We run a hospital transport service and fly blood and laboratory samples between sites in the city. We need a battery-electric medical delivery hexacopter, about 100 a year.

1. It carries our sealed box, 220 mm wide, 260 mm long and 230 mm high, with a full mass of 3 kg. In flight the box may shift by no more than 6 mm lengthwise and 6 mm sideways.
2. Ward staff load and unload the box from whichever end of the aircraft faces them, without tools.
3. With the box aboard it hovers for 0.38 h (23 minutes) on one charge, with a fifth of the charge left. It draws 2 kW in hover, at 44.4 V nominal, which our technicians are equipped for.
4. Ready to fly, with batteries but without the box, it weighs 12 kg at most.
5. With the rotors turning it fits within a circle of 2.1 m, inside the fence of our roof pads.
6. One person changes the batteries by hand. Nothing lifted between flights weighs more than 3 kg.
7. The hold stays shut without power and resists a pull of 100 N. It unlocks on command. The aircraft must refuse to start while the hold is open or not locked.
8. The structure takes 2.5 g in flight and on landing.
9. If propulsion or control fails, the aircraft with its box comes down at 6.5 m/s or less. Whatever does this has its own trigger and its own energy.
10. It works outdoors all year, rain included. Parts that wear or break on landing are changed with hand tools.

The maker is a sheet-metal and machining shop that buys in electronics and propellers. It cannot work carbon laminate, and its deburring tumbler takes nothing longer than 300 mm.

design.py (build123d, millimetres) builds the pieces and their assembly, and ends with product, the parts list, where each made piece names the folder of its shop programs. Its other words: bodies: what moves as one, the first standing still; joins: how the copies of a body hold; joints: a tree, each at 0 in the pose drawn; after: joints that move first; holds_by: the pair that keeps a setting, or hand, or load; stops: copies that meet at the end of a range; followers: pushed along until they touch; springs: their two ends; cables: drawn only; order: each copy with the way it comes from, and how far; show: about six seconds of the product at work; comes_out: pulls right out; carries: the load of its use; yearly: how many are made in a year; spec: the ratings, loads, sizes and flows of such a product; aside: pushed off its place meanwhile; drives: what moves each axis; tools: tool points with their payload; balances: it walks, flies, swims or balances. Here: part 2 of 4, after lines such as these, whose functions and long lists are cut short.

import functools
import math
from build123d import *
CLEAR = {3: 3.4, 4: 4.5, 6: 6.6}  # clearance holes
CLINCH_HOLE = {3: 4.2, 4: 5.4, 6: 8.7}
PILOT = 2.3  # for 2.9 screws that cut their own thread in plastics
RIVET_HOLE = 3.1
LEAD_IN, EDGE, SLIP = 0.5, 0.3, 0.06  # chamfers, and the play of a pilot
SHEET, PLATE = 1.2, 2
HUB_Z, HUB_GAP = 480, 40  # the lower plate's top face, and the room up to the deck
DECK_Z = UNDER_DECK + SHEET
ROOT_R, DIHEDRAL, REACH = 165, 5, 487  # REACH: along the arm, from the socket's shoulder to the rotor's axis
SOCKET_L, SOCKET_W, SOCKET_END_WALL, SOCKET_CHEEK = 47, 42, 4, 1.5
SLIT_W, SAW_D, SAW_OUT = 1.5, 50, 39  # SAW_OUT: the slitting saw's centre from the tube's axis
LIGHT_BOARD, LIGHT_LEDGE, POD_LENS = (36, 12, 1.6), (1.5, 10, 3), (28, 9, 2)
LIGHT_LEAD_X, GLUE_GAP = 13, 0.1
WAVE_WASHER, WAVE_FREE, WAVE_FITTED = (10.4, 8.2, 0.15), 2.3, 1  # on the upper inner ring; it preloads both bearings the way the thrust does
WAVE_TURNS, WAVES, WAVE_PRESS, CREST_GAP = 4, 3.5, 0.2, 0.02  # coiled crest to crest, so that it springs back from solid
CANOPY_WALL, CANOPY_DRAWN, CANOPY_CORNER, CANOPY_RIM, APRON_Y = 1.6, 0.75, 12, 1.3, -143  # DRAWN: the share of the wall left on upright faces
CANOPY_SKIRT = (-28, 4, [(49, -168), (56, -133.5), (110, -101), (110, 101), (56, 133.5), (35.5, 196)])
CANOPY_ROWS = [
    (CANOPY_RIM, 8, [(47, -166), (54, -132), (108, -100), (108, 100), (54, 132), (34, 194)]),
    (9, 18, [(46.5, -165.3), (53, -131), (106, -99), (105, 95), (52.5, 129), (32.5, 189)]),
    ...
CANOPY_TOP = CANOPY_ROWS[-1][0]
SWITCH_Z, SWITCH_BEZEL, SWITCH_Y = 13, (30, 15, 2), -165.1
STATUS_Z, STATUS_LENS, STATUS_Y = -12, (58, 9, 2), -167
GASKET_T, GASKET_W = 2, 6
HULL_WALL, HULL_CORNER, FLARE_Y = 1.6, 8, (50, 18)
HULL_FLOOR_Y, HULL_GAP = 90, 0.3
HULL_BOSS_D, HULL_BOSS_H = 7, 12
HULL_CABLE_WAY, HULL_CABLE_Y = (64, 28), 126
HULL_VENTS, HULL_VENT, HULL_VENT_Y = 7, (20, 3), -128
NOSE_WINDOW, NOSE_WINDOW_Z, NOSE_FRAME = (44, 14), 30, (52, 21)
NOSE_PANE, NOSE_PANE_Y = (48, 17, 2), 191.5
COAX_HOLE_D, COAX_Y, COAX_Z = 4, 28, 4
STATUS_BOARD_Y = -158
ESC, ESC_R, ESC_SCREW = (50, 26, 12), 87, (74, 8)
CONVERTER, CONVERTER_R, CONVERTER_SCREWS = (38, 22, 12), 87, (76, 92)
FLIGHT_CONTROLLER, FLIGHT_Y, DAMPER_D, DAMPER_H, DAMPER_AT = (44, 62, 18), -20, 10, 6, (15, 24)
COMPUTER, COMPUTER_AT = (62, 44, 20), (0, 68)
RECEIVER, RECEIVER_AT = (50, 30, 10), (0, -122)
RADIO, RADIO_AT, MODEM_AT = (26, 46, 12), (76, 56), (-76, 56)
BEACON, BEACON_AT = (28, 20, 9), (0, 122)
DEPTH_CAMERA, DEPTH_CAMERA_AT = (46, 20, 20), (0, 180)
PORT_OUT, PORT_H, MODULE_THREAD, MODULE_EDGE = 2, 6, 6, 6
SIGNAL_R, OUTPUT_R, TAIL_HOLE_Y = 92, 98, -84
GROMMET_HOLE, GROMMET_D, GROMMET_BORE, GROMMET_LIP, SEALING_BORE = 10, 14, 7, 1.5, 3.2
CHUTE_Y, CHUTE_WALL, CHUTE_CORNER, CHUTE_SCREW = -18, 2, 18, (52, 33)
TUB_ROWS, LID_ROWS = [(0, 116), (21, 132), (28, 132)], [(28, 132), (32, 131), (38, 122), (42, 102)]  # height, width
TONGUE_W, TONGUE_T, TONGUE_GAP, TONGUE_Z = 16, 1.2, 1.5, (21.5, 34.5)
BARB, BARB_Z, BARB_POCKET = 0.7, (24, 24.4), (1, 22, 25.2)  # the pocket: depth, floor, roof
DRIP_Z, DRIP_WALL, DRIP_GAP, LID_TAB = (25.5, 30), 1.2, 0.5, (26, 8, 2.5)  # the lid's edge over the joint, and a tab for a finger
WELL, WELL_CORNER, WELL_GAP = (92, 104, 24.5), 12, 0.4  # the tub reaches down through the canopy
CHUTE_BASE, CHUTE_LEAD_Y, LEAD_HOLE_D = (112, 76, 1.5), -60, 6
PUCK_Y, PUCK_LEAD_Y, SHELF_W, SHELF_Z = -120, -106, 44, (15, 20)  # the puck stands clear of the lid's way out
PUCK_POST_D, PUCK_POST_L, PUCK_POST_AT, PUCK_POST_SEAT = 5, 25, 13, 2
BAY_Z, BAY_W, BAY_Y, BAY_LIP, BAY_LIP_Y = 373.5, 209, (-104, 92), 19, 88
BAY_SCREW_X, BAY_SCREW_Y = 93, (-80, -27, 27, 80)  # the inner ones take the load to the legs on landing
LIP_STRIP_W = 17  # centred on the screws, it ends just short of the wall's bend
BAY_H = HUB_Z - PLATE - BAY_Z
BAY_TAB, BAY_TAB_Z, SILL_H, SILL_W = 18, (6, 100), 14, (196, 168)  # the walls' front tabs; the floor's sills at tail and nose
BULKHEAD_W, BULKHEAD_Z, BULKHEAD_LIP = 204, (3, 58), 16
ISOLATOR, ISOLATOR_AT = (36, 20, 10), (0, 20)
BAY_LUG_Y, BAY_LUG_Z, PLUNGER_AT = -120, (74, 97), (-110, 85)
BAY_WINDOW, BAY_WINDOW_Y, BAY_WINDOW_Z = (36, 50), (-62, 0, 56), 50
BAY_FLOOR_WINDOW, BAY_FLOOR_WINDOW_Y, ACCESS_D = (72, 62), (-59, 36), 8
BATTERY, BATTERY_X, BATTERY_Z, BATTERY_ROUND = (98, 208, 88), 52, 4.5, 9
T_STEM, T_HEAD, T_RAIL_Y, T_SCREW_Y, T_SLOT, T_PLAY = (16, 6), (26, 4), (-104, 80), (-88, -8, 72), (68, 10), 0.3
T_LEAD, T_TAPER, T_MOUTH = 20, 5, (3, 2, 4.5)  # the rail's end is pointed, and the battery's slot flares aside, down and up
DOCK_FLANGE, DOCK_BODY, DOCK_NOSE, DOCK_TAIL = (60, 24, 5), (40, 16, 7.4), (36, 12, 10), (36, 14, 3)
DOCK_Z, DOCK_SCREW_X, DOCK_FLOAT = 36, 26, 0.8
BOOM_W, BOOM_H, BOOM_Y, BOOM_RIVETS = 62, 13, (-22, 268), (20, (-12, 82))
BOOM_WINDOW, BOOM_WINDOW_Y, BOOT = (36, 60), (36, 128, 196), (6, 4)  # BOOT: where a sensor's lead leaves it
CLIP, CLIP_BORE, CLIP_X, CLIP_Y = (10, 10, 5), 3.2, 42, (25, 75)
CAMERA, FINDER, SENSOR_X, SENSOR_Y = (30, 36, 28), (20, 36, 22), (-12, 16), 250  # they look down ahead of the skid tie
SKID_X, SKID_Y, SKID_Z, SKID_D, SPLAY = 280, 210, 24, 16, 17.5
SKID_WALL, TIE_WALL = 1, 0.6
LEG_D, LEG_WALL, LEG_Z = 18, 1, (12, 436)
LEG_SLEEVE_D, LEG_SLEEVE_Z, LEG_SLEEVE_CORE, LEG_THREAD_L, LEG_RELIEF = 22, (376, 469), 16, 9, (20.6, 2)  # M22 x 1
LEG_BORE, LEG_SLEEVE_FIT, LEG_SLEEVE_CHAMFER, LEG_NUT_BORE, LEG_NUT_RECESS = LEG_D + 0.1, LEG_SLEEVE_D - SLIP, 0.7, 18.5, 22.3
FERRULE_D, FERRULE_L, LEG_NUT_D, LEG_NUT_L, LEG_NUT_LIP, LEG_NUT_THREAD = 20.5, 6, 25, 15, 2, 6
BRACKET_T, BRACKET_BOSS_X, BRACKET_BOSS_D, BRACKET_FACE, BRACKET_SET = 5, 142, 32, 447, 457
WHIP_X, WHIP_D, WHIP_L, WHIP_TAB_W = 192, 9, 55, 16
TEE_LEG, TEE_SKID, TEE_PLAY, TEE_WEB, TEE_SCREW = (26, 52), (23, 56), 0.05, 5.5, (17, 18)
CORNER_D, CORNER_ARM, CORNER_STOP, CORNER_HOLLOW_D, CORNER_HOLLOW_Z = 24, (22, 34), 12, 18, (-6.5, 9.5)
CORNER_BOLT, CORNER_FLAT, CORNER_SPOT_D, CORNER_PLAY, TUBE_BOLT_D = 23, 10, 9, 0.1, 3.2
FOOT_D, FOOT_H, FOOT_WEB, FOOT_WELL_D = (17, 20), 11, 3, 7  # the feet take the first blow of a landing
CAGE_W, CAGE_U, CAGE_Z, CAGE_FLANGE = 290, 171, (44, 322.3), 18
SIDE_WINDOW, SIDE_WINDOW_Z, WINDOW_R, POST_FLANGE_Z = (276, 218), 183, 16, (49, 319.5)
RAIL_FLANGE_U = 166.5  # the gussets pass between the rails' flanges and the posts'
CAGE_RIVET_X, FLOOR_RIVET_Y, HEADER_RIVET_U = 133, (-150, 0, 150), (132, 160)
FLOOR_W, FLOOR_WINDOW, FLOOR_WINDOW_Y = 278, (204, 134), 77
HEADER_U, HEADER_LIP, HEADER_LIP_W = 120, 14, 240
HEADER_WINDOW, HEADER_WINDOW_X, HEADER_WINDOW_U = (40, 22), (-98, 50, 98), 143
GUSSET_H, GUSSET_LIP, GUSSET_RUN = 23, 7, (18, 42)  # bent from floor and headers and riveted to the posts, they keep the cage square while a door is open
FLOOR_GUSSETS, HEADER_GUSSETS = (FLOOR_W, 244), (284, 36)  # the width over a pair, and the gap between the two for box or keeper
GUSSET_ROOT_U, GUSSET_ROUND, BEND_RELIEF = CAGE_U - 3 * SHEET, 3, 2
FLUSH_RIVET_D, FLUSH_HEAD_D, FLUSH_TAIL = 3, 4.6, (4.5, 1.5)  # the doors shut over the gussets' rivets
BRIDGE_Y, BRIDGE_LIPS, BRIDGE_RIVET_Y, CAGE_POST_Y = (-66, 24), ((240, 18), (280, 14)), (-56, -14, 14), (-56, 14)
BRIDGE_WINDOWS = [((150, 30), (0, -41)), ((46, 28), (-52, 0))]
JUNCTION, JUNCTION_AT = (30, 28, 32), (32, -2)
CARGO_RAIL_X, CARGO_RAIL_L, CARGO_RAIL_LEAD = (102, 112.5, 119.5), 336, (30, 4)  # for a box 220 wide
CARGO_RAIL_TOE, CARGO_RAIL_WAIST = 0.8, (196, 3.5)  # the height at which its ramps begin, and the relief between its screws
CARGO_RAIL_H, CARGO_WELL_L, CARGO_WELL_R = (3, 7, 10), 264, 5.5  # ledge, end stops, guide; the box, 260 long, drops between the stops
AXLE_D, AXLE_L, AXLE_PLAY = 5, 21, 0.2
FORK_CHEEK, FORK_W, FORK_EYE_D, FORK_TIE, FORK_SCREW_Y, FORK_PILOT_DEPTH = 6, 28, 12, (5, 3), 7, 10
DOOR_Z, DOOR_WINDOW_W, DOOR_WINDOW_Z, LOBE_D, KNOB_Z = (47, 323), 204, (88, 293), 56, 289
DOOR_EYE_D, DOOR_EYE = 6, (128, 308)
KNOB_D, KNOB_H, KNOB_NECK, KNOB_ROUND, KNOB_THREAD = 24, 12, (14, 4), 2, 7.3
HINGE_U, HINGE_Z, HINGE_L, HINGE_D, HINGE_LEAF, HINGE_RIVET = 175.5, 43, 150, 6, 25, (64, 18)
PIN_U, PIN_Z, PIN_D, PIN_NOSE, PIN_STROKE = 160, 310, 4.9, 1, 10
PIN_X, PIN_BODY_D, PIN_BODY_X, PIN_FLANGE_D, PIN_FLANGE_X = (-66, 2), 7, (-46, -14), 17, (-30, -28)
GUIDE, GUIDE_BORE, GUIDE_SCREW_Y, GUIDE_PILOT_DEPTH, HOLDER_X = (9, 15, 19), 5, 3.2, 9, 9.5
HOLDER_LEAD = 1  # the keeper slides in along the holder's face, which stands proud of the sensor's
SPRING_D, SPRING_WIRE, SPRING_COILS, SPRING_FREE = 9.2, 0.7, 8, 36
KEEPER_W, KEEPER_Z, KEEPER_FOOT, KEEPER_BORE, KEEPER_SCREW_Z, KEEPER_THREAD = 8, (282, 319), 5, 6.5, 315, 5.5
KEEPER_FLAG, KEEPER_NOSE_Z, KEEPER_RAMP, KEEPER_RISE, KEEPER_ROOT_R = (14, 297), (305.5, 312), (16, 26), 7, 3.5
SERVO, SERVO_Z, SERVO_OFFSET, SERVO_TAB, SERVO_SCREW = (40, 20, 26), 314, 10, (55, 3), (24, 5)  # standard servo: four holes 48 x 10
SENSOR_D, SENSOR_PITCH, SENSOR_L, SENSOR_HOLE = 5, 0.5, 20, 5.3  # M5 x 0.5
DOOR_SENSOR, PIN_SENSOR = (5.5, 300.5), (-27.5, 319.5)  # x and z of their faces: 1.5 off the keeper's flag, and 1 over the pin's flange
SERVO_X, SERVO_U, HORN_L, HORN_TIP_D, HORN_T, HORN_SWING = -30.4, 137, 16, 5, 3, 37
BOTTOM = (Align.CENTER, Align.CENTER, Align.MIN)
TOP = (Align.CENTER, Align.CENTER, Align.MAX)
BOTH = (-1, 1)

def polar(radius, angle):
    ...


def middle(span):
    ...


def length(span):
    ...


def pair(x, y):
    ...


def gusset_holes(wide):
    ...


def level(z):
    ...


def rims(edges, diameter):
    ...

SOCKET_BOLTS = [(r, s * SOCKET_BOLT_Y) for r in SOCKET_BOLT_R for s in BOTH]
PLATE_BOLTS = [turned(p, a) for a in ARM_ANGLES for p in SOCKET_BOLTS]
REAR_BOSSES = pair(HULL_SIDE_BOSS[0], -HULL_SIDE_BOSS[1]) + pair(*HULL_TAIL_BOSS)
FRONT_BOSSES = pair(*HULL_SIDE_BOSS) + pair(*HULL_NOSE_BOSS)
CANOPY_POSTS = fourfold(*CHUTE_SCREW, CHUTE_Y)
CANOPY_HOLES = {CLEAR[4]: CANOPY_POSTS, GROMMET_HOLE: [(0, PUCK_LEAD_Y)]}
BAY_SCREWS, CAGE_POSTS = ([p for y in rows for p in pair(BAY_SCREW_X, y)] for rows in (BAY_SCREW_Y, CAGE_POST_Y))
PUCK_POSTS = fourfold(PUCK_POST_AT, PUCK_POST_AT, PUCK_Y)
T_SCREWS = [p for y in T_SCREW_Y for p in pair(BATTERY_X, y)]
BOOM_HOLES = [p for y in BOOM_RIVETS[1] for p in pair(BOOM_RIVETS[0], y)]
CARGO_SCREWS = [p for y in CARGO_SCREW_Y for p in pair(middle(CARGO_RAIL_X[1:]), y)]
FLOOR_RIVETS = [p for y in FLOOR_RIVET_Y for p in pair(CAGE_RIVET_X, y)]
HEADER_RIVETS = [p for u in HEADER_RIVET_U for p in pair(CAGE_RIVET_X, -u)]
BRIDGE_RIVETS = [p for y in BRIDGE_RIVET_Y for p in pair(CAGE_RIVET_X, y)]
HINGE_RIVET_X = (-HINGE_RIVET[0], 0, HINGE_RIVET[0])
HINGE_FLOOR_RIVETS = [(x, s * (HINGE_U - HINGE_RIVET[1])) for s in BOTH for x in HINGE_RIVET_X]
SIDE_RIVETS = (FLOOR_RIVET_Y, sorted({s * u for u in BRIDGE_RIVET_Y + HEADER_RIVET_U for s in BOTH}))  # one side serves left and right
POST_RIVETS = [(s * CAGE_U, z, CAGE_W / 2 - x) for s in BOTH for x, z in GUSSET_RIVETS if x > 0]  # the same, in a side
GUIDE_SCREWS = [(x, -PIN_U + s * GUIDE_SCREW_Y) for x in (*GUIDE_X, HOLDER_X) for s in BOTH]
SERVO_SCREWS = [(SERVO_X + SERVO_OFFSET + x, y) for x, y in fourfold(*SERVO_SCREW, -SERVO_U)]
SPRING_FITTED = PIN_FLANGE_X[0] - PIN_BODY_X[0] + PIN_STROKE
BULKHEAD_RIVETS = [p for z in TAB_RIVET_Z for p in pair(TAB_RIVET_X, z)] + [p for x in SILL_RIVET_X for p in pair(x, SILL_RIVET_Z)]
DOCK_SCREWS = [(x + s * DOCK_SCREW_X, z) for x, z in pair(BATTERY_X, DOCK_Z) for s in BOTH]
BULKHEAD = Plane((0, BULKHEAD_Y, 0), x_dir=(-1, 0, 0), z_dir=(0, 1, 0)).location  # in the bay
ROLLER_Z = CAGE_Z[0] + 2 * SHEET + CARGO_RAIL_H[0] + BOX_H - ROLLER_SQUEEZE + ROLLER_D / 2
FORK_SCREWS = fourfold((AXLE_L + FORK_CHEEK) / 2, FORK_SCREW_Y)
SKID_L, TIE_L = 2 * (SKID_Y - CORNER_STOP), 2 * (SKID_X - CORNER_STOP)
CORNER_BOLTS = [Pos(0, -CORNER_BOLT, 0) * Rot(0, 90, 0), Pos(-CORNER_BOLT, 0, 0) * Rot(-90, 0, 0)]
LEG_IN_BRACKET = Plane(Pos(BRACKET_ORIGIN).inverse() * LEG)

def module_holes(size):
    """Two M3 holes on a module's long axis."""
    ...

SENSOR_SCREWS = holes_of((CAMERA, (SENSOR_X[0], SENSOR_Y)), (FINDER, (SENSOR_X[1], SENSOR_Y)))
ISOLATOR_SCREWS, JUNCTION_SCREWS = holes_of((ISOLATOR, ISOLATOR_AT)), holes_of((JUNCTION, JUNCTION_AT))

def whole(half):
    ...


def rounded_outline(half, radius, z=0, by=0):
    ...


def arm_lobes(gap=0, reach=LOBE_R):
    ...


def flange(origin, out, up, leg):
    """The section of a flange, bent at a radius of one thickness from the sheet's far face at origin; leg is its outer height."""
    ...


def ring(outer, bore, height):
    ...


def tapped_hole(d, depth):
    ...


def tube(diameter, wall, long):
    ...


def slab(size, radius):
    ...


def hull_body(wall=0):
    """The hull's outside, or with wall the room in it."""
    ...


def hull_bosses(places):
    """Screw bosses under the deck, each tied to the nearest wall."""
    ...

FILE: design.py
def hull_half(way, bosses):
    """The rear (way = -1) or front half of the hull, with what both share."""
    far = 2 * ROOT_R
    with BuildPart() as hull:
        add(hull_body())
        add(hull_body(HULL_WALL), mode=Mode.SUBTRACT)
        with Locations((0, way * (SOCKET_W / 2 + HULL_GAP + far / 2), 0)):
            Box(far, far, far, mode=Mode.INTERSECT)
        add(hull_bosses(bosses))
        with Locations((0, 0, -PLATE + 0.1)):
            Box(far, 2 * HULL_FLOOR_Y, HUB_GAP, align=TOP, mode=Mode.SUBTRACT)  # the battery bay comes up here
        extrude(level(-PLATE) * arm_lobes(HULL_GAP, far), amount=2 * HUB_GAP, mode=Mode.SUBTRACT)
        with Locations(*((x, y, -PLATE) for x, y in PLATE_BOLTS if way * y > HULL_FLOOR_Y)):
            Hole(4.5, HULL_WALL + 1)
        with Locations(*((x, y, HUB_GAP) for x, y in bosses)):
            Hole(PILOT / 2, HULL_BOSS_H - HULL_WALL)
    return hull.part


def make_rear_hull():
    with BuildPart() as hull:
        add(hull_half(-1, REAR_BOSSES))
        with Locations((0, HULL_VENT_Y, -PLATE)):
            with GridLocations(2 * HULL_VENT[1], 1, HULL_VENTS, 1):
                Box(HULL_VENT[1], HULL_VENT[0], 3 * HULL_WALL, mode=Mode.SUBTRACT)
        light = DECK_Z - HUB_Z + STATUS_Z
        with Locations(*((x, STATUS_BOARD_Y, light) for x, _ in pair((LIGHT_BOARD[0] - LIGHT_LEDGE[0]) / 2, 0))):
            Box(LIGHT_LEDGE[0], LIGHT_LEDGE[2] + 1, LIGHT_LEDGE[1], align=(Align.CENTER, Align.MAX, Align.CENTER))
        with Locations((0, STATUS_BOARD_Y, light)):
            Box(POD_LENS[0], HULL_BOSS_H, POD_LENS[1], align=(Align.CENTER, Align.MAX, Align.CENTER), mode=Mode.SUBTRACT)
    return hull.part


def cable_way(grown=0):
    with BuildSketch() as opening:
        with Locations((0, HULL_CABLE_Y)):
            RectangleRounded(HULL_CABLE_WAY[0] + grown, HULL_CABLE_WAY[1] + grown, 6 + grown / 2)
    return opening.sketch


def nose_frame():
    """Fills the nose's curve up to the depth camera's face."""
    with BuildPart() as frame:
        with Locations((0, DEPTH_CAMERA_AT[1] + DEPTH_CAMERA[1] / 2 + HULL_GAP, HUB_GAP)):
            Box(NOSE_FRAME[0], HULL_BOSS_H, NOSE_FRAME[1], align=(Align.CENTER, Align.MIN, Align.MAX))
        add(hull_body(HULL_WALL / 2), mode=Mode.INTERSECT)
    return frame.part


def make_front_hull():
    with BuildPart() as hull:
        add(hull_half(1, FRONT_BOSSES))
        add(nose_frame())
        extrude(level(-PLATE) * cable_way(), amount=2 * HULL_WALL, both=True, mode=Mode.SUBTRACT)
        for size, depth in ((NOSE_WINDOW, HULL_WALL), ([v + 2 * GLUE_GAP for v in NOSE_PANE[:2]], -HULL_BOSS_H)):  # the window, and the pane's rebate
            with BuildSketch(Plane.XZ.offset(-NOSE_PANE_Y)):
                with Locations((0, NOSE_WINDOW_Z)):
                    SlotOverall(*size)
            extrude(amount=depth, mode=Mode.SUBTRACT)
        with Locations(Plane.YZ * Pos(COAX_Y, COAX_Z)):
            Hole(COAX_HOLE_D / 2)
    return hull.part


def oval(size):
    with BuildPart() as piece:
        with BuildSketch():
            SlotOverall(*size[:2])
        extrude(amount=size[2])
    return piece.part


def make_nose_pane():
    return oval(NOSE_PANE)


@functools.cache
def canopy_dome(wall=0):
    """The canopy's outside above its rim, or with wall the room under it."""
    with BuildPart() as dome:
        sections = []
        for z, lean, half in CANOPY_ROWS:
            inward, down = polar(wall * CANOPY_DRAWN, lean)[0], polar(wall, lean)[1]
            if z == CANOPY_TOP:
                inward = -wall  # the sheet thins over the tool's top edge
            sections.append(rounded_outline(half, CANOPY_CORNER - max(inward, 0), z - (0 if z == CANOPY_RIM else down), inward))
        loft(sections)
    return dome.part


def canopy_skirt(wall=0):
    inward = polar(wall * CANOPY_DRAWN, CANOPY_ROWS[0][1])[0]
    with BuildPart() as skirt:
        loft([rounded_outline(half, CANOPY_CORNER - inward, z, inward) for z, _, half in (CANOPY_SKIRT, CANOPY_ROWS[0])], ruled=True)
    return skirt.part


def canopy_windows():
    """For the arming switch and the status light."""
    with BuildSketch(Plane.XZ.offset(-SWITCH_Y)) as windows:
        with Locations((0, SWITCH_Z)):
            SlotOverall(SWITCH_BEZEL[0] - 4, SWITCH_BEZEL[1] - 4)
        with Locations((0, STATUS_Z)):
            SlotOverall(STATUS_LENS[0] + 2 * GLUE_GAP, STATUS_LENS[1] + 2 * GLUE_GAP)
    return windows.sketch


def well_outline(grown=0):
    with BuildSketch() as outline:
        with Locations((0, CHUTE_Y)):
            RectangleRounded(WELL[0] + 2 * grown, WELL[1] + 2 * grown, WELL_CORNER + grown)
    return outline.sketch


def make_canopy():
    with BuildPart() as canopy:
        add(canopy_skirt())
        add(canopy_skirt(CANOPY_WALL), mode=Mode.SUBTRACT)
        split(bisect_by=Plane.XZ.offset(-APRON_Y))  # the skirt stays only as an apron round the tail
        add(canopy_dome().cut(canopy_dome(CANOPY_WALL)))
        for d, holes in CANOPY_HOLES.items():
            with Locations(*((x, y, CANOPY_TOP) for x, y in holes)):
                Hole(d / 2, 2 * CANOPY_WALL)
        extrude(level(CANOPY_TOP) * well_outline(WELL_GAP), amount=2 * CANOPY_WALL, both=True, mode=Mode.SUBTRACT)
        extrude(canopy_windows(), amount=4 * CANOPY_WALL, both=True, mode=Mode.SUBTRACT)
    return canopy.part


def make_canopy_gasket():
    """Open under the apron, where the computer's cooling air leaves."""
    half = CANOPY_ROWS[0][2]
    with BuildPart() as gasket:
        with BuildSketch():
            add(rounded_outline(half, CANOPY_CORNER))
            add(rounded_outline(half, CANOPY_CORNER - GASKET_W, by=GASKET_W), mode=Mode.SUBTRACT)
            split(bisect_by=Plane.XZ.offset(-APRON_Y), keep=Keep.BOTTOM)
        extrude(amount=GASKET_T)
    return gasket.part


def make_status_lens():
    return oval(STATUS_LENS)


# ---------------------------------------------------------------- parachute
def chute_body(rows, wall=0, floor=0, roof=0, ruled=True):
    with BuildPart() as body:
        for k, (z, width) in enumerate(rows):
            with BuildSketch(level(z + floor * (k == 0) - roof * (k == len(rows) - 1))):
                with Locations((0, CHUTE_Y)):
                    RectangleRounded(width - 2 * wall, width - 2 * wall, CHUTE_CORNER - wall)
        loft(ruled=ruled)
    return body.part


def make_parachute_tub():
    inside = TUB_ROWS[-1][1] / 2 - CHUTE_WALL
    with BuildPart() as tub:
        add(chute_body(TUB_ROWS))
        with BuildSketch(level(SHELF_Z[0])):  # the shelf for the puck antenna
            SlotCenterPoint((0, PUCK_Y + SHELF_W / 2), (0, PUCK_Y), SHELF_W)
        extrude(amount=length(SHELF_Z))
        add(chute_body(TUB_ROWS, CHUTE_WALL, floor=CHUTE_WALL), mode=Mode.SUBTRACT)
        with BuildPart():  # the rear wall is doubled under the shelf
            add(chute_body(TUB_ROWS).cut(chute_body(TUB_ROWS, 2 * CHUTE_WALL)))
            with Locations((0, CHUTE_Y - WELL[0] / 2, 0)):
                Box(2 * inside, inside, SHELF_Z[1], align=(Align.CENTER, Align.MAX, Align.MIN), mode=Mode.INTERSECT)
        extrude(well_outline(), amount=-WELL[2])
        extrude(level(CANOPY_WALL - WELL[2]) * well_outline(-CANOPY_WALL), amount=WELL[2] + CHUTE_WALL, mode=Mode.SUBTRACT)
        with Locations(*((x, y, SHELF_Z[1]) for x, y in PUCK_POSTS)):
            CounterSinkHole(PUCK_POST_D / 2 + GLUE_GAP, PUCK_POST_D / 2 + LEAD_IN, PUCK_POST_SEAT, 90)
        with Locations((0, CHUTE_Y, BARB_POCKET[1])):
            with PolarLocations(inside, 4):
                Box(2 * BARB_POCKET[0], TONGUE_W + 1, length(BARB_POCKET[1:]), align=BOTTOM, mode=Mode.SUBTRACT)  # for the lid's barbs
        for holes, d in ((CANOPY_POSTS, CLEAR[4]), (PUCK_POSTS, CLEAR[3]), ([(0, CHUTE_LEAD_Y)], GROMMET_HOLE), ([(0, PUCK_LEAD_Y)], LEAD_HOLE_D)):
            with Locations(*holes):
                Hole(d / 2)
    return tub.part


def drip_edge():
    joint, width = LID_ROWS[0]
    with BuildPart() as edge:
        add(chute_body([(z, width) for z in DRIP_Z], -DRIP_GAP - DRIP_WALL))
        chamfer(edge.edges().group_by(Axis.Z)[-1], DRIP_WALL)
        with BuildSketch(level(DRIP_Z[0])):
            with Locations((0, CHUTE_Y + width / 2)):
                RectangleRounded(LID_TAB[0], 2 * LID_TAB[1], 4)
        extrude(amount=LID_TAB[2])
        add(chute_body([(DRIP_Z[0], width), (joint, width)], -DRIP_GAP), mode=Mode.SUBTRACT)
    return edge.part


def make_parachute_lid():
    """Four tongues hold it; their barbs slope at 45 degrees on top, so that the ejector throws it off."""
    wall = LID_ROWS[0][1] / 2 - CHUTE_WALL
    out, back, tip = wall - TONGUE_GAP, wall - TONGUE_GAP - TONGUE_T, wall + BARB
    tongue = [(back, TONGUE_Z[0]), (wall - BARB, TONGUE_Z[0]), (tip, BARB_Z[0]), (tip, BARB_Z[1]), (out, BARB_Z[1] + tip - out), (out, TONGUE_Z[1]), (back, TONGUE_Z[1] + TONGUE_T)]
    with BuildPart() as lid:
        add(chute_body(LID_ROWS, ruled=False))
        add(drip_edge())
        add(chute_body([LID_ROWS[0], *((z - CHUTE_WALL / 2, w) for z, w in LID_ROWS[1:])], CHUTE_WALL, roof=CHUTE_WALL / 2, ruled=False), mode=Mode.SUBTRACT)
        with BuildSketch(*(Plane(Pos(0, CHUTE_Y) * Rot(0, 0, 90 * k) * Plane.XZ.location) for k in range(4))):
            Polygon(*tongue, align=None)
        extrude(amount=TONGUE_W / 2, both=True)
    return lid.part


def make_antenna_post():
    return ring(PUCK_POST_D, CLEAR[3], PUCK_POST_L)


# ---------------------------------------------------------------- battery bay
def bay_wall_cutouts():
    """Seen from the side: y across, height up."""
    with BuildSketch() as cutouts:
        with Locations(*((y, BAY_WINDOW_Z) for y in BAY_WINDOW_Y)):
            RectangleRounded(*BAY_WINDOW, 8)
        with Locations(PLUNGER_AT):
            Circle(CLINCH_HOLE[6] / 2)
    return cutouts.sketch


def bay_lug():
    with BuildSketch() as lug:
        with Locations((BAY_LUG_Y, BAY_LUG_Z[0])):
            RectangleRounded(2 * (BAY_Y[0] - BAY_LUG_Y), length(BAY_LUG_Z), 6, align=Align.MIN)
    return lug.sketch


def bulkhead_web():
    """y is the height above the bay's underside."""
    with BuildSketch() as web:
        with Locations((0, BULKHEAD_Z[0])):
            Rectangle(BULKHEAD_W, length(BULKHEAD_Z) - 2 * SHEET, align=(Align.CENTER, Align.MIN))
        fillet(web.vertices().group_by(Axis.Y)[0], 3)
        with Locations(*pair(BATTERY_X, DOCK_Z)):
            RectangleRounded(DOCK_BODY[0] + 1, DOCK_BODY[1] + 1, 1, mode=Mode.SUBTRACT)
        for holes, d in ((BULKHEAD_RIVETS, RIVET_HOLE), (DOCK_SCREWS, CLINCH_HOLE[3]), (ISOLATOR_SCREWS, CLEAR[3])):
            with Locations(*holes):
                Circle(d / 2, mode=Mode.SUBTRACT)
    return web.sketch


def make_bay_bulkhead():
    """Riveted to both walls and the floor: it braces the bay sideways, and takes the batteries' push on their sockets."""
    with BuildPart() as bulkhead:
        extrude(bulkhead_web(), amount=SHEET)
        extrude(flange((0, BULKHEAD_Z[1] - 2 * SHEET, 0), (0, 1, 0), (0, 0, 1), BULKHEAD_LIP), amount=BULKHEAD_W / 2, both=True)
    return bulkhead.part


def bay_floor():
    with BuildSketch() as floor:
        with Locations((0, middle(BAY_Y))):
            Rectangle(BAY_W - 4 * SHEET, length(BAY_Y))
        with Locations(*((0, y) for y in BAY_FLOOR_WINDOW_Y)):
            RectangleRounded(*BAY_FLOOR_WINDOW, 10, mode=Mode.SUBTRACT)
        for holes, d in ((CAGE_POSTS, CLEAR[4]), (T_SCREWS, CLEAR[3]), (BOOM_HOLES, RIVET_HOLE), (BAY_SCREWS, ACCESS_D)):
            with Locations(*holes):
                Circle(d / 2, mode=Mode.SUBTRACT)
    return floor.sketch


def make_battery_bay():
    with BuildPart() as bay:
        extrude(bay_floor(), amount=SHEET)
        for s in BOTH:
            extrude(flange((s * (BAY_W / 2 - 2 * SHEET), middle(BAY_Y), 0), (s, 0, 0), (0, 0, 1), BAY_H - 2 * SHEET), amount=length(BAY_Y) / 2, both=True)
            extrude(flange((s * BAY_W / 2, 0, BAY_H - 2 * SHEET), (0, 0, 1), (-s, 0, 0), BAY_LIP), amount=BAY_LIP_Y, both=True)
            extrude(Plane.YZ.offset(s * (BAY_W - SHEET) / 2) * bay_lug(), amount=SHEET / 2, both=True)
            extrude(flange((s * BAY_W / 2, BAY_Y[1], middle(BAY_TAB_Z)), (0, 1, 0), (-s, 0, 0), BAY_TAB), amount=length(BAY_TAB_Z) / 2, both=True)
        for s, y, wide in zip(BOTH, BAY_Y, SILL_W):  # down at the tail, up at the nose
            extrude(flange((0, y, SHEET * (s < 0)), (0, s, 0), (0, 0, s), SILL_H), amount=wide / 2, both=True)
        extrude(Plane.YZ * bay_wall_cutouts(), amount=BAY_W, both=True, mode=Mode.SUBTRACT)
        with Locations(*(BULKHEAD * Pos(p) for p in BULKHEAD_RIVETS)):
            Hole(RIVET_HOLE / 2, 2 * SHEET)
        for holes, d in ((BAY_SCREWS, CLEAR[4]), (CAGE_POSTS, ACCESS_D)):
            with Locations(*((x, y, BAY_H) for x, y in holes)):
                Hole(d / 2, 2 * SHEET)
    return bay.part


def make_lip_strip():
    """Between a top lip of the bay and its screws' heads: it supports the lip almost out to the wall."""
    with BuildPart() as strip:
        add(slab((LIP_STRIP_W, 2 * BAY_LIP_Y, PLATE), 2))
        for rows, d in ((BAY_SCREW_Y, CLEAR[4]), (CAGE_POST_Y, ACCESS_D)):
            with Locations(*((0, y) for y in rows)):
                Hole(d / 2)
    return strip.part


def t_section(side, under, over=0):
    """The battery's slot, with this much room round the rail."""
    with BuildSketch() as section:
        with Locations((0, SHEET)):
            Rectangle(T_STEM[0] + 2 * side, T_STEM[1], align=(Align.CENTER, Align.MIN))
        with Locations((0, SHEET + T_STEM[1] - under)):
            Rectangle(T_HEAD[0] + 2 * side, T_HEAD[1] + under + over, align=(Align.CENTER, Align.MIN))
    return section.sketch


def t_rail_plan(width):
    tail, nose = T_RAIL_Y
    with BuildSketch() as plan:
        Polygon(*whole([(width / 2 - T_TAPER, tail), (width / 2, tail + T_LEAD), (width / 2, nose)]), align=None)
    return plan.sketch


def t_rail_slots():
    with BuildSketch() as slots:
        with Locations(*((0, middle(span)) for span in zip(T_SCREW_Y, T_SCREW_Y[1:]))):
            SlotOverall(*T_SLOT, rotation=90)
    return slots.sketch


def make_battery_rail():
    with BuildPart() as rail:
        extrude(t_rail_plan(T_STEM[0]), amount=T_STEM[1])
        extrude(level(T_STEM[1]) * t_rail_plan(T_HEAD[0]), amount=T_HEAD[1])
        extrude(t_rail_slots(), amount=T_STEM[1] + T_HEAD[1], mode=Mode.SUBTRACT)
        with Locations(*((0, y) for y in T_SCREW_Y)):
            Hole(PILOT / 2)
    return rail.part


def boom_top():
    with BuildSketch() as top:
        with Locations((0, middle(BOOM_Y))):
            Rectangle(BOOM_W - 4 * SHEET, length(BOOM_Y))
        with Locations(*((0, y) for y in BOOM_WINDOW_Y)):
            RectangleRounded(*BOOM_WINDOW, 8, mode=Mode.SUBTRACT)
        for holes, d in ((BOOM_HOLES, RIVET_HOLE), (SENSOR_SCREWS, CLEAR[3]), ([(x, SENSOR_Y) for x in SENSOR_X], ACCESS_D)):
            with Locations(*holes):
                Circle(d / 2, mode=Mode.SUBTRACT)
    return top.sketch


def make_camera_boom():
    with BuildPart() as boom:
        extrude(boom_top(), amount=SHEET)
        for s in BOTH:
            extrude(flange((s * (BOOM_W / 2 - 2 * SHEET), middle(BOOM_Y), SHEET), (s, 0, 0), (0, 0, -1), BOOM_H), amount=length(BOOM_Y) / 2, both=True)
    return boom.part


# ---------------------------------------------------------------- legs
def bracket_plan():
    with BuildSketch() as plan:
        with Locations((ROOT_R - SOCKET_L - BRACKET_BOSS_X, 0)):
            RectangleRounded(SOCKET_L, SOCKET_W, 4, align=(Align.MIN, Align.CENTER))
        SlotCenterPoint(((WHIP_X - BRACKET_BOSS_X) / 2, 0), (0, 0), WHIP_TAB_W)
        fillet([v for v in plan.vertices() if abs(abs(v.Y) - WHIP_TAB_W / 2) < 1e-4 and v.X < SOCKET_L / 2], 5.5)
    return plan.sketch

def make_leg_bracket():
    with BuildPart() as bracket:
        extrude(bracket_plan(), amount=-BRACKET_T)
        Cylinder(BRACKET_BOSS_D / 2, HUB_GAP, align=TOP)
        split(bisect_by=LEG_IN_BRACKET.offset(BRACKET_FACE))
        with Locations(LEG_IN_BRACKET.offset(BRACKET_FACE).location * Rot(180, 0, 0)):
            CounterSinkHole(LEG_SLEEVE_D / 2, LEG_SLEEVE_D / 2 + LEAD_IN, LEG_SLEEVE_Z[1] - BRACKET_FACE, 90)
        with Locations(LEG_IN_BRACKET.location * Pos(0, BRACKET_BOSS_D / 2, BRACKET_SET) * Rot(90, 0, 0)):
            Hole(2, BRACKET_BOSS_D / 4)  # M4 set screw
        with Locations(*((r - BRACKET_BOSS_X, y) for r, y in SOCKET_BOLTS)):
            Hole(CLEAR[4] / 2, 2 * BRACKET_T)
        with Locations((WHIP_X - BRACKET_BOSS_X, 0)):
            Hole(3, 2 * BRACKET_T)  # tapped M6 for the whip antenna
    return bracket.part


def make_leg_sleeve():
    with BuildPart() as sleeve:
        Cylinder(LEG_SLEEVE_D / 2, LEG_THREAD_L, align=BOTTOM)  # M22 x 1
        with Locations((0, 0, LEG_THREAD_L)):
            Cylinder(LEG_RELIEF[0] / 2, LEG_RELIEF[1], align=BOTTOM)
        with Locations((0, 0, LEG_THREAD_L + LEG_RELIEF[1])):
            Cylinder(LEG_SLEEVE_FIT / 2, length(LEG_SLEEVE_Z) - LEG_THREAD_L - LEG_RELIEF[1], align=BOTTOM)
        chamfer([sleeve.edges().sort_by(Axis.Z)[k] for k in (0, -1)], LEG_SLEEVE_CHAMFER)
        Hole(LEG_SLEEVE_CORE / 2)
        with Locations(Rot(180, 0, 0)):
            CounterSinkHole(LEG_BORE / 2, LEG_BORE / 2 + EDGE, LEG_Z[1] - LEG_SLEEVE_Z[0], 90)
    return sleeve.part


def make_leg_ferrule():
    return ring(FERRULE_D, LEG_BORE, FERRULE_L)


def make_leg_nut():
    with BuildPart() as nut:
        Cylinder(LEG_NUT_D / 2, LEG_NUT_L, align=BOTTOM)
        chamfer(nut.edges().filter_by(GeomType.CIRCLE), LEAD_IN)
        Hole(LEG_NUT_BORE / 2)
        with Locations((0, 0, LEG_NUT_L)):
            Hole(LEG_SLEEVE_D / 2, LEG_NUT_THREAD)  # M22 x 1
        with Locations((0, 0, LEG_NUT_LIP)):
            Cylinder(LEG_NUT_RECESS / 2, LEG_NUT_L - LEG_NUT_THREAD - LEG_NUT_LIP, align=BOTTOM, mode=Mode.SUBTRACT)
    return nut.part


def make_leg_tube():
    return tube(LEG_D, LEG_WALL, length(LEG_Z))


def bolted_tube(wall, long):
    with BuildPart() as piece:
        add(tube(SKID_D, wall, long))
        with Locations(*(Pos(0, 0, z) * Rot(0, 90, 0) for z in tube_bolts(long))):
            Hole(TUBE_BOLT_D / 2)
    return piece.part


def tube_bolts(long):
    return CORNER_BOLT - CORNER_STOP, long - CORNER_BOLT + CORNER_STOP


def make_skid_tube():
    return bolted_tube(SKID_WALL, SKID_L)


def make_skid_tie():
    return bolted_tube(TIE_WALL, TIE_L)


def make_skid_tee():
    """z is the leg's axis, y the skid's. The slit runs down into the skid's bore, so that both screws grip both tubes."""
    with BuildPart() as tee:
        Cylinder(TEE_LEG[0] / 2, TEE_LEG[1], align=BOTTOM)
        fillet(tee.edges().sort_by(Axis.Z)[-1], 1.5)
        with Locations(Plane.XZ):
            Cylinder(TEE_SKID[0] / 2, TEE_SKID[1])
        with BuildSketch(Plane.YZ):
            with Locations(*pair(*TEE_SCREW)):
                Circle(5)
            with Locations((0, TEE_SCREW[1])):
                Rectangle(2 * TEE_SCREW[0] + 9, TEE_SCREW[1], align=(Align.CENTER, Align.MAX))
        extrude(amount=TEE_WEB, both=True)
        Box(SLIT_W, 2 * TEE_SKID[1], 2 * TEE_LEG[1], align=BOTTOM, mode=Mode.SUBTRACT)
        with Locations(Plane.XZ):
            Hole(SKID_D / 2 + TEE_PLAY, TEE_SKID[1])
        with Locations((0, 0, TEE_LEG[1])):
            CounterSinkHole(LEG_D / 2 + TEE_PLAY, LEG_D / 2 + LEAD_IN, TEE_LEG[1] - LEG_Z[0], 90)
        with Locations(*(Plane.YZ * Pos(p) for p in pair(*TEE_SCREW))):
            Hole(CLEAR[3] / 2, 2 * TEE_WEB)
    return tee.part


def make_skid_corner():
    """Skid and tie are bolted in it, so that the frame comes apart and each leg can be drawn."""
    with BuildPart() as corner:
        Cylinder(CORNER_D / 2, 2 * (SKID_Z - FOOT_H))
        fillet(corner.edges().filter_by(GeomType.CIRCLE), 1.5)
        mouths = [Rot(0, -90, 0), Rot(90, 0, 0)]
        with Locations(*mouths):
            Cylinder(CORNER_ARM[0] / 2, CORNER_ARM[1], align=BOTTOM)
        with Locations(*(m * Pos(0, 0, CORNER_ARM[1]) for m in mouths)):
            CounterSinkHole(SKID_D / 2 + CORNER_PLAY, SKID_D / 2 + 2 * LEAD_IN, CORNER_ARM[1] - CORNER_STOP, 90)
            Hole(SKID_D / 2 - 2 * SKID_WALL, CORNER_ARM[1])
        with Locations((0, 0, middle(CORNER_HOLLOW_Z))):
            Cylinder(CORNER_HOLLOW_D / 2, length(CORNER_HOLLOW_Z), mode=Mode.SUBTRACT)
        with Locations(*(bolt * Rot(tilt, 0, 0) * Pos(0, 0, CORNER_ARM[0] / 2) for bolt in CORNER_BOLTS for tilt in (0, 180))):
            Hole(CORNER_SPOT_D / 2, CORNER_ARM[0] / 2 - CORNER_FLAT)
            Hole(CLEAR[3] / 2, CORNER_FLAT / 2)
        with Locations((0, 0, FOOT_H - SKID_Z)):
            Hole(PILOT / 2, SKID_Z - FOOT_H)
    return corner.part


# ---------------------------------------------------------------- cargo cage
def cage_side_web():
    """The flat between the bends: x runs along the cage, y is the height above the floor."""
    with BuildSketch() as web:
        with Locations((0, middle(CAGE_Z))):
            Rectangle(2 * CAGE_U - 4 * SHEET, length(CAGE_Z) - 4 * SHEET)
        with Locations((0, SIDE_WINDOW_Z)):
            RectangleRounded(*SIDE_WINDOW, WINDOW_R, mode=Mode.SUBTRACT)
    return web.sketch


def make_cage_side():
    with BuildPart() as side:
        extrude(cage_side_web(), amount=SHEET)
        for s, z, rivets in zip(BOTH, CAGE_Z, SIDE_RIVETS):
            extrude(flange((0, z - s * 2 * SHEET, 0), (0, s, 0), (0, 0, 1), CAGE_FLANGE), amount=RAIL_FLANGE_U, both=True)
            extrude(flange((s * (CAGE_U - 2 * SHEET), middle(POST_FLANGE_Z), 0), (s, 0, 0), (0, 0, 1), CAGE_FLANGE), amount=length(POST_FLANGE_Z) / 2, both=True)
            with Locations(*(Pos(y, z, CAGE_W / 2 - CAGE_RIVET_X) * Rot(90, 0, 0) for y in rivets)):
                Hole(RIVET_HOLE / 2, 2 * SHEET)
        with Locations(*(Plane(p, z_dir=(p[0], 0, 0)) for p in POST_RIVETS)):
            CounterSinkHole(RIVET_HOLE / 2, FLUSH_HEAD_D / 2, 2 * SHEET, 90)
        with Locations(Pos(0, DOOR_EYE[1], CAGE_W / 2 - DOOR_EYE[0]) * Rot(0, 90, 0)):
            Hole(DOOR_EYE_D / 2)  # in line with the doors' eyes
    return side.part


def gusset_outlines(wide, gap, eyes=False):
    """A pair, seen from the door: y is the height from the outer face of their sheet."""
    with BuildSketch() as outlines:
        Polygon(*whole([(wide / 2, -SHEET), (wide / 2, GUSSET_H), (wide / 2 - GUSSET_RUN[0], GUSSET_H), (wide / 2 - GUSSET_RUN[1], GUSSET_LIP)]), align=None)
        Rectangle(gap, 3 * GUSSET_H, mode=Mode.SUBTRACT)
        fillet([v for v in outlines.vertices() if v.Y > 0], GUSSET_ROUND)
        with Locations(*gusset_holes(wide)):
            Circle(RIVET_HOLE / 2, mode=Mode.SUBTRACT)
        if eyes:
            with Locations(*pair(DOOR_EYE[0], CAGE_Z[1] + SHEET - DOOR_EYE[1])):
                Circle(DOOR_EYE_D / 2, mode=Mode.SUBTRACT)
    return outlines.sketch


def gussets(wide, gap, eyes=False):
    """Bent up from the tail's end of a sheet."""
    with BuildPart() as bent:
        extrude(flange((0, -GUSSET_ROOT_U, 0), (0, -1, 0), (0, 0, 1), GUSSET_H), amount=CAGE_W / 2, both=True)
        extrude(Plane.XZ * gusset_outlines(wide, gap, eyes), amount=CAGE_U, dir=(0, -1, 0), mode=Mode.INTERSECT)
    return bent.part


def door_ledge(gap):
    """Between two gussets and their bends' reliefs, the sheet runs on to the door."""
    with BuildSketch() as ledge:
        with Locations((0, -GUSSET_ROOT_U)):
            RectangleRounded(gap - 2 * BEND_RELIEF, 2 * (CAGE_U - GUSSET_ROOT_U), GUSSET_ROUND)
    return ledge.sketch


def bend_reliefs(gap):
    return pair((gap - BEND_RELIEF) / 2, -GUSSET_ROOT_U)


def floor_plan():
    with BuildSketch() as plan:
        Rectangle(FLOOR_W, GUSSET_ROOT_U, align=(Align.CENTER, Align.MAX))
        add(door_ledge(FLOOR_GUSSETS[1]))
        with Locations(*bend_reliefs(FLOOR_GUSSETS[1])):
            Circle(BEND_RELIEF / 2, mode=Mode.SUBTRACT)
        mirror(about=Plane.XZ)
        with Locations(*((0, s * FLOOR_WINDOW_Y) for s in BOTH)):
            RectangleRounded(*FLOOR_WINDOW, WINDOW_R, mode=Mode.SUBTRACT)
        for holes, d in ((FLOOR_RIVETS + HINGE_FLOOR_RIVETS, RIVET_HOLE), (CARGO_SCREWS, CLEAR[3])):
            with Locations(*holes):
                Circle(d / 2, mode=Mode.SUBTRACT)
    return plan.sketch


def make_cage_floor():
    with BuildPart() as floor:
        extrude(floor_plan(), amount=SHEET)
        with PolarLocations(0, 2):
            add(gussets(*FLOOR_GUSSETS))
    return floor.part


def header_top():
    with BuildSketch() as top:
        with Locations((0, -GUSSET_ROOT_U)):
            RectangleRounded(CAGE_W, GUSSET_ROOT_U - HEADER_U, 3, align=(Align.CENTER, Align.MIN))
        add(door_ledge(HEADER_GUSSETS[1]))
        with Locations(*bend_reliefs(HEADER_GUSSETS[1])):
            Circle(BEND_RELIEF / 2, mode=Mode.SUBTRACT)
        with Locations((SERVO_X + SERVO_OFFSET, -SERVO_U)):
            RectangleRounded(SERVO[0] + 1, SERVO[1] + 1, 1, mode=Mode.SUBTRACT)
        with Locations(*((x, -HEADER_WINDOW_U) for x in HEADER_WINDOW_X)):
            RectangleRounded(*HEADER_WINDOW, 6, mode=Mode.SUBTRACT)
        for holes, d in ((HEADER_RIVETS, RIVET_HOLE), (GUIDE_SCREWS + SERVO_SCREWS, CLEAR[3]), ([(PIN_SENSOR[0], -PIN_U)], SENSOR_HOLE)):
            with Locations(*holes):
                Circle(d / 2, mode=Mode.SUBTRACT)
    return top.sketch


def make_cage_header():
    with BuildPart() as header:
        extrude(header_top(), amount=SHEET)
        extrude(flange((0, -HEADER_U, SHEET), (0, 1, 0), (0, 0, -1), HEADER_LIP), amount=HEADER_LIP_W / 2, both=True)
        mirror(gussets(*HEADER_GUSSETS, eyes=True), level(SHEET / 2))
    return header.part


def bridge_top():
    with BuildSketch() as top:
        with Locations((0, middle(BRIDGE_Y))):
            RectangleRounded(CAGE_W, length(BRIDGE_Y), 3)
        for size, place in BRIDGE_WINDOWS:
            with Locations(place):
                RectangleRounded(*size, 10, mode=Mode.SUBTRACT)
        for holes, d in ((BRIDGE_RIVETS, RIVET_HOLE), (CAGE_POSTS, CLEAR[4]), (FORK_SCREWS + JUNCTION_SCREWS, CLEAR[3])):
            with Locations(*holes):
                Circle(d / 2, mode=Mode.SUBTRACT)
    return top.sketch


def make_cage_bridge():
    """A Z section: the rear lip hangs between the sides, the front one stands over them."""
    with BuildPart() as bridge:
        extrude(bridge_top(), amount=SHEET)
        for s, y, (wide, high) in zip(BOTH, BRIDGE_Y, BRIDGE_LIPS):
            extrude(flange((0, y, SHEET * (s < 0)), (0, s, 0), (0, 0, s), high), amount=wide / 2, both=True)
    return bridge.part


def make_cargo_door():
    """y is the height above the floor; z points outward."""
    with BuildPart() as door:
        with BuildSketch() as outline:
            with Locations((0, middle(DOOR_Z))):
                RectangleRounded(CAGE_W, length(DOOR_Z), 3)
            with Locations((0, middle(DOOR_WINDOW_Z))):
                RectangleRounded(DOOR_WINDOW_W, length(DOOR_WINDOW_Z), WINDOW_R, mode=Mode.SUBTRACT)
            with Locations((0, KNOB_Z)):
                Circle(LOBE_D / 2)
            fillet([v for v in outline.vertices() if abs(v.Y - DOOR_WINDOW_Z[1]) < 1e-4 and abs(v.X) < LOBE_D], 10)
            with Locations(*pair(*DOOR_EYE)):
                Circle(DOOR_EYE_D / 2, mode=Mode.SUBTRACT)
        extrude(amount=SHEET)
        for holes, d in (([(x, HINGE_Z + HINGE_RIVET[1]) for x in HINGE_RIVET_X], RIVET_HOLE), ([(0, KNOB_Z)], CLEAR[4]), ([(0, KEEPER_SCREW_Z)], CLEAR[3])):
            with Locations(*holes):
                Hole(d / 2)
    return door.part


def make_door_knob():
    with BuildPart() as knob:
        Cylinder(KNOB_NECK[0] / 2, KNOB_NECK[1], align=BOTTOM)
        with Locations((0, 0, KNOB_NECK[1])):
            Cylinder(KNOB_D / 2, KNOB_H - KNOB_NECK[1], align=BOTTOM)
        fillet(rims(knob.edges(), KNOB_D), KNOB_ROUND)
        tapped_hole(4, KNOB_THREAD)
    return knob.part


def keeper_outline():
    """From the side: x is the depth behind the door, y the height above the floor."""
    (foot, top), (flag, flag_z), (chin, brow), (ramp, tip) = KEEPER_Z, KEEPER_FLAG, KEEPER_NOSE_Z, KEEPER_RAMP
    roots = [(KEEPER_FOOT, flag_z), (flag, chin), (ramp + top - brow, brow)]
    with BuildSketch() as outline:
        Polygon((0, foot), (KEEPER_FOOT, foot), roots[0], KEEPER_FLAG, roots[1], (tip, chin), (tip, brow), roots[2], (ramp, top), (0, top), align=None)
        fillet([outline.vertices().sort_by_distance(root)[0] for root in roots], KEEPER_ROOT_R)
    return outline.sketch


def make_door_keeper():
    """The pin comes from z = 0. As the door is pushed shut, the ramp on that side presses the pin back until it drops into the eye."""
    with BuildPart() as keeper:
        extrude(keeper_outline(), amount=KEEPER_W)
        with BuildSketch(Plane.XZ.offset(-PIN_Z)):
            Polygon((KEEPER_RAMP[0], 0), (KEEPER_RAMP[1], 0), (KEEPER_RAMP[1], KEEPER_RISE), align=None)
        extrude(amount=length(KEEPER_Z), both=True, mode=Mode.SUBTRACT)
        with Locations(Pos(CAGE_U - PIN_U, PIN_Z, 0) * Rot(180, 0, 0)):
            CounterSinkHole(KEEPER_BORE / 2, KEEPER_BORE / 2 + LEAD_IN, None, 90)
        with Locations(Pos(0, KNOB_Z, KEEPER_W / 2) * Rot(0, 90, 0)):
            Hole(CLEAR[4] / 2)
        with Locations(Pos(0, KEEPER_SCREW_Z, KEEPER_W / 2) * Rot(0, 90, 0)):
            tapped_hole(3, KEEPER_THREAD)
    return keeper.part


def cargo_rail_plan(inner, back=0, well=False):
    """What stands between inner and the rail's outer edge; ends that are set back lead the box in."""
    outer, run = CARGO_RAIL_X[2], CARGO_RAIL_LEAD[0]
    with BuildSketch() as plan:
        half = [(outer, CARGO_RAIL_L / 2), (inner + back, CARGO_RAIL_L / 2), (inner, CARGO_RAIL_L / 2 - run)]
        Polygon(*half, *((x, -y) for x, y in reversed(half)), align=None)
        with Locations((outer - CARGO_RAIL_WAIST[1], 0)):
            RectangleRounded(outer, CARGO_RAIL_WAIST[0], CARGO_WELL_R, align=(Align.MIN, Align.CENTER), mode=Mode.SUBTRACT)
        if well:
            RectangleRounded(2 * CARGO_RAIL_X[1], CARGO_WELL_L, CARGO_WELL_R, mode=Mode.SUBTRACT)
    return plan.sketch


def cargo_rail_levels():
    return cargo_rail_plan(CARGO_RAIL_X[0]), cargo_rail_plan(CARGO_RAIL_X[0], well=True), cargo_rail_plan(CARGO_RAIL_X[1], CARGO_RAIL_LEAD[1])


def make_cargo_rail():
    """The end stops run out to the floor as ramps, so that the box slides in over the open door."""
    (foot, well, guide), (ledge, stop, high), end = cargo_rail_levels(), CARGO_RAIL_H, CARGO_RAIL_L / 2
    with BuildPart() as rail:
        extrude(foot, amount=ledge)
        extrude(well, amount=stop)
        with BuildSketch(Plane.YZ):
            Polygon(*whole([(end, 0), (end, CARGO_RAIL_TOE), (end - CARGO_RAIL_LEAD[0], stop)]), align=None)
        extrude(amount=CAGE_W / 2, mode=Mode.INTERSECT)
        extrude(guide, amount=high)
        with Locations(*(p for p in CARGO_SCREWS if p[0] > 0)):
            Hole(PILOT / 2)
    return rail.part


def make_roller_fork():
    """x is the roller's axis."""
    top = CAGE_Z[1] - ROLLER_Z
    with BuildPart() as fork:
        with BuildSketch(Plane.YZ):
            Polygon(*whole([(FORK_EYE_D / 2, 0), (FORK_W / 2, top - FORK_TIE[1]), (FORK_W / 2, top)]), align=None)
            Circle(FORK_EYE_D / 2)
        extrude(amount=AXLE_L / 2 + FORK_CHEEK, both=True)
        Box(AXLE_L, FORK_W, 2 * (top - FORK_TIE[1]), mode=Mode.SUBTRACT)
        Box(AXLE_L, FORK_W - 2 * FORK_TIE[0], 2 * top, mode=Mode.SUBTRACT)
        with Locations(Plane.YZ):
            Hole(CLEAR[3] / 2)
        with Locations(*((x, y, top) for x, y in FORK_SCREWS)):
            Hole(PILOT / 2, FORK_PILOT_DEPTH)
    return fork.part


def make_roller_axle():
    return ring(AXLE_D, CLEAR[3], AXLE_L)


def make_latch_pin():
    with BuildPart() as pin:
        for d, span in ((PIN_D, PIN_X), (PIN_BODY_D, PIN_BODY_X), (PIN_FLANGE_D, PIN_FLANGE_X)):
            with Locations((0, 0, middle(span))):
                Cylinder(d / 2, length(span))
        chamfer(pin.edges().sort_by(Axis.Z)[-1], PIN_NOSE)
        chamfer(pin.edges().sort_by(Axis.Z)[0], LEAD_IN)
    return pin.part


def guide_outline(z=PIN_Z):
    """Round a bore at height z."""
    with BuildSketch() as outline:
        with Locations((0, CAGE_Z[1] - z)):
            Rectangle(GUIDE[1], GUIDE[2] + PIN_Z - z, align=(Align.CENTER, Align.MAX))
        fillet(outline.vertices().group_by(Axis.Y)[0], 5)
    return outline.sketch


def guide_block(bore, height=PIN_Z, lead_in=0):
    """z is the bore's axis; y points up to the header."""
    with BuildPart() as guide:
        extrude(guide_outline(height), amount=GUIDE[0] / 2, both=True)
        if lead_in:
            chamfer(guide.edges().group_by(Axis.Z)[0], lead_in)
        with Locations((0, 0, GUIDE[0] / 2)):
            CounterSinkHole(bore / 2, bore / 2 + EDGE, None, 90)
        with Locations(*(Pos(x, CAGE_Z[1] - height) * Rot(90, 0, 0) for x, _ in pair(GUIDE_SCREW_Y, 0))):
            Hole(PILOT / 2, GUIDE_PILOT_DEPTH)
    return guide.part


def make_pin_guide():
    return guide_block(GUIDE_BORE)


def make_sensor_holder():
    return guide_block(SENSOR_D, DOOR_SENSOR[1], HOLDER_LEAD)


def make_latch_spring():
    return tube(SPRING_D, SPRING_WIRE, SPRING_FITTED)


# ---------------------------------------------------------------- bought units, to their outer sizes
def button_screw(d, long):
    with BuildPart() as screw:
        Cylinder(d / 2, long, align=TOP)
        Cone(0.95 * d, 0.5 * d, 0.55 * d, align=BOTTOM)
    return screw.part


def headed_screw(d, long, head_d, head_h):
    with BuildPart() as screw:
        Cylinder(d / 2, long, align=TOP)
        Cylinder(head_d / 2, head_h, align=BOTTOM)
    return screw.part


def set_screw(d, long):
    with BuildPart() as screw:
        Cylinder(d / 2, long, align=TOP)
    return screw.part


def nut(d, flats, high):
    with BuildPart() as piece:
        with BuildSketch():
            RegularPolygon(flats / 2, 6, major_radius=False)
            Circle(d / 2, mode=Mode.SUBTRACT)
        extrude(amount=high)
    return piece.part


def clinch_nut(d, body_d, high):
    with BuildPart() as piece:
        Cylinder(body_d / 2, high, align=BOTTOM)
        Cylinder(CLINCH_HOLE[d] / 2, 0.9, align=TOP)
        Hole(d / 2)
    return piece.part


def make_rivet():
    with BuildPart() as rivet:
        Cylinder(1.5, 2 * SHEET, align=TOP)
        with Locations(Pos(0, 0, 0), Pos(0, 0, -2 * SHEET) * Rot(180, 0, 0)):
            Cone(2.6, 1, 1.8, align=BOTTOM)
    return rivet.part


def make_flush_rivet():
    with BuildPart() as rivet:
        Cylinder(FLUSH_RIVET_D / 2, 2 * SHEET, align=TOP)
        Cone(FLUSH_RIVET_D / 2, FLUSH_HEAD_D / 2, (FLUSH_HEAD_D - FLUSH_RIVET_D) / 2, align=TOP)
        with Locations((0, 0, -2 * SHEET)):
            Cylinder(FLUSH_TAIL[0] / 2, FLUSH_TAIL[1], align=TOP)
    return rivet.part


def make_foot():
    with BuildPart() as foot:
        Cone(FOOT_D[0] / 2, FOOT_D[1] / 2, FOOT_H, align=TOP)
        with Locations(Pos(0, 0, -FOOT_H) * Rot(180, 0, 0)):
            CounterBoreHole(CLEAR[3] / 2, FOOT_WELL_D / 2, FOOT_H - FOOT_WEB)
    return foot.part


def make_grommet():
    with BuildPart() as grommet:
        Cylinder(GROMMET_HOLE / 2, SHEET, align=TOP)
        with Locations((0, 0, GROMMET_LIP / 2), (0, 0, -SHEET - GROMMET_LIP / 2)):
            Cylinder(GROMMET_D / 2, GROMMET_LIP)
        Hole(GROMMET_BORE / 2)
    return grommet.part


def make_sealing_grommet():
    with BuildPart() as grommet:
        Cylinder(GROMMET_D / 2, GROMMET_LIP, align=BOTTOM)
        Cylinder(GROMMET_HOLE / 2, CANOPY_WALL, align=TOP)
        with Locations((0, 0, -CANOPY_WALL)):
            Cone(GROMMET_HOLE / 2 - 1, GROMMET_HOLE / 2 + 0.7, 2 * GROMMET_LIP, align=TOP)
        Hole(SEALING_BORE / 2)
    return grommet.part


def edge_grommet(opening, wall):
    with BuildPart() as grommet:
        for grown, z, high in ((0, 0, wall), (4, wall, GROMMET_LIP), (4, -GROMMET_LIP, GROMMET_LIP)):
            extrude(level(z) * opening(grown), amount=high)
        extrude(opening(-2), amount=wall + GROMMET_LIP, both=True, mode=Mode.SUBTRACT)
    return grommet.part


def make_wave_washer():
    """Flat wire coiled on edge, between its free and its fitted height."""
    *diameters, thick = WAVE_WASHER
    rise = (WAVE_FITTED + 2 * WAVE_PRESS + CREST_GAP) / WAVE_TURNS
    swing, quarters = (rise - thick - CREST_GAP) / 2, round(4 * WAVES)
    with BuildLine() as edges:
        for d in diameters:
            Spline(*((*polar(d / 2, 90 * k / WAVES), k // quarters * rise + swing - polar(swing, 90 * k)[0]) for k in range(WAVE_TURNS * quarters)))
    with BuildPart() as washer:
        extrude(Face.make_surface_from_curves(*edges.edges()), amount=thick, dir=(0, 0, 1))
    return washer.part


def module(size, holes, ports=(), fins=0, fan=0):
    """A cased module standing on z = 0, with M3 holes underneath; ports: middle and size of each socket."""
    with BuildPart() as case:
        Box(*size, align=BOTTOM)
        fillet(case.edges().filter_by(Axis.Z), 3)
        chamfer(case.edges().group_by(Axis.Z)[-1], 0.8)
        for place, socket in ports:
            with Locations(place):
                Box(*socket)
        if fins:
            with Locations((0, 0, size[2])):
                with GridLocations(1, size[1] / (fins + 1), 1, fins):
                    Box(size[0] * 0.8, 1.5, 4, mode=Mode.SUBTRACT)
        if fan:
            with BuildSketch(level(size[2])):
                Circle(fan / 2)
                Circle(fan / 5, mode=Mode.SUBTRACT)
                with PolarLocations(fan / 3, 7):
                    Rectangle(fan / 2, 2, rotation=25, mode=Mode.SUBTRACT)
            extrude(amount=-5, mode=Mode.SUBTRACT)
        if holes:
            with Locations(*holes):
                Hole(1.5, MODULE_THREAD + 1)
    return case.part


def end_port(size, way, width):
    return (0, way * size[1] / 2, size[2] / 2), (width, 2 * PORT_OUT, PORT_H)


def side_port(size, way, width):
    return (way * size[0] / 2, 0, size[2] / 2), (2 * PORT_OUT, width, PORT_H)


def top_port(size, x, y=0, width=10):
    return (x, y, size[2]), (PORT_H, width, 2 * PORT_OUT)


ESC_HOLES = [(ESC_SCREW[0] - ESC_R, s * ESC_SCREW[1]) for s in BOTH]
CONVERTER_OWN_HOLES = [(r - CONVERTER_R, 0) for r in CONVERTER_SCREWS]
ESC_POWER_R, CONVERTER_IN_R = 68, 74


def make_speed_controller():
    return module(ESC, ESC_HOLES, [top_port(ESC, ESC_POWER_R - ESC_R), top_port(ESC, SIGNAL_R - ESC_R), side_port(ESC, 1, 18)], fins=6)


def make_converter():
    return module(CONVERTER, CONVERTER_OWN_HOLES, [top_port(CONVERTER, r - CONVERTER_R) for r in (CONVERTER_IN_R, OUTPUT_R)], fins=4)


def make_flight_controller():
    size = FLIGHT_CONTROLLER
    return module(size, [], [*(side_port(size, s, 54) for s in BOTH), *(end_port(size, s, 36) for s in BOTH)])


def make_computer():
    return module(COMPUTER, module_holes(COMPUTER), [*(end_port(COMPUTER, s, 50) for s in BOTH), *(side_port(COMPUTER, s, 20) for s in BOTH)], fan=34)


def make_receiver():
    return module(RECEIVER, module_holes(RECEIVER), [*(side_port(RECEIVER, s, 6) for s in BOTH), end_port(RECEIVER, 1, 30)])


def make_radio():
    return module(RADIO, module_holes(RADIO), [end_port(RADIO, -1, 18), *(side_port(RADIO, s, 12) for s in BOTH)], fins=8)


def make_beacon():
    return module(BEACON, module_holes(BEACON), [end_port(BEACON, -1, 10)])


def make_data_isolator():
    return module(ISOLATOR, module_holes(ISOLATOR), [*(side_port(ISOLATOR, s, 8) for s in BOTH), end_port(ISOLATOR, 1, 10)])


def make_junction_box():
    return module(JUNCTION, module_holes(JUNCTION), [*(end_port(JUNCTION, s, 22) for s in BOTH), top_port(JUNCTION, CLIP_X - JUNCTION_AT[0])])


def make_depth_camera():
    """Hangs with its holes upward; the lenses look along +y."""
    with BuildPart() as camera:
        add(module(DEPTH_CAMERA, module_holes(DEPTH_CAMERA), [end_port(DEPTH_CAMERA, -1, 10)]))
        with Locations(*(Pos(x, DEPTH_CAMERA[1] / 2, DEPTH_CAMERA[2] / 2) * Rot(90, 0, 0) for x in (-13, 0, 13))):
            Hole(4, 1)
    return camera.part
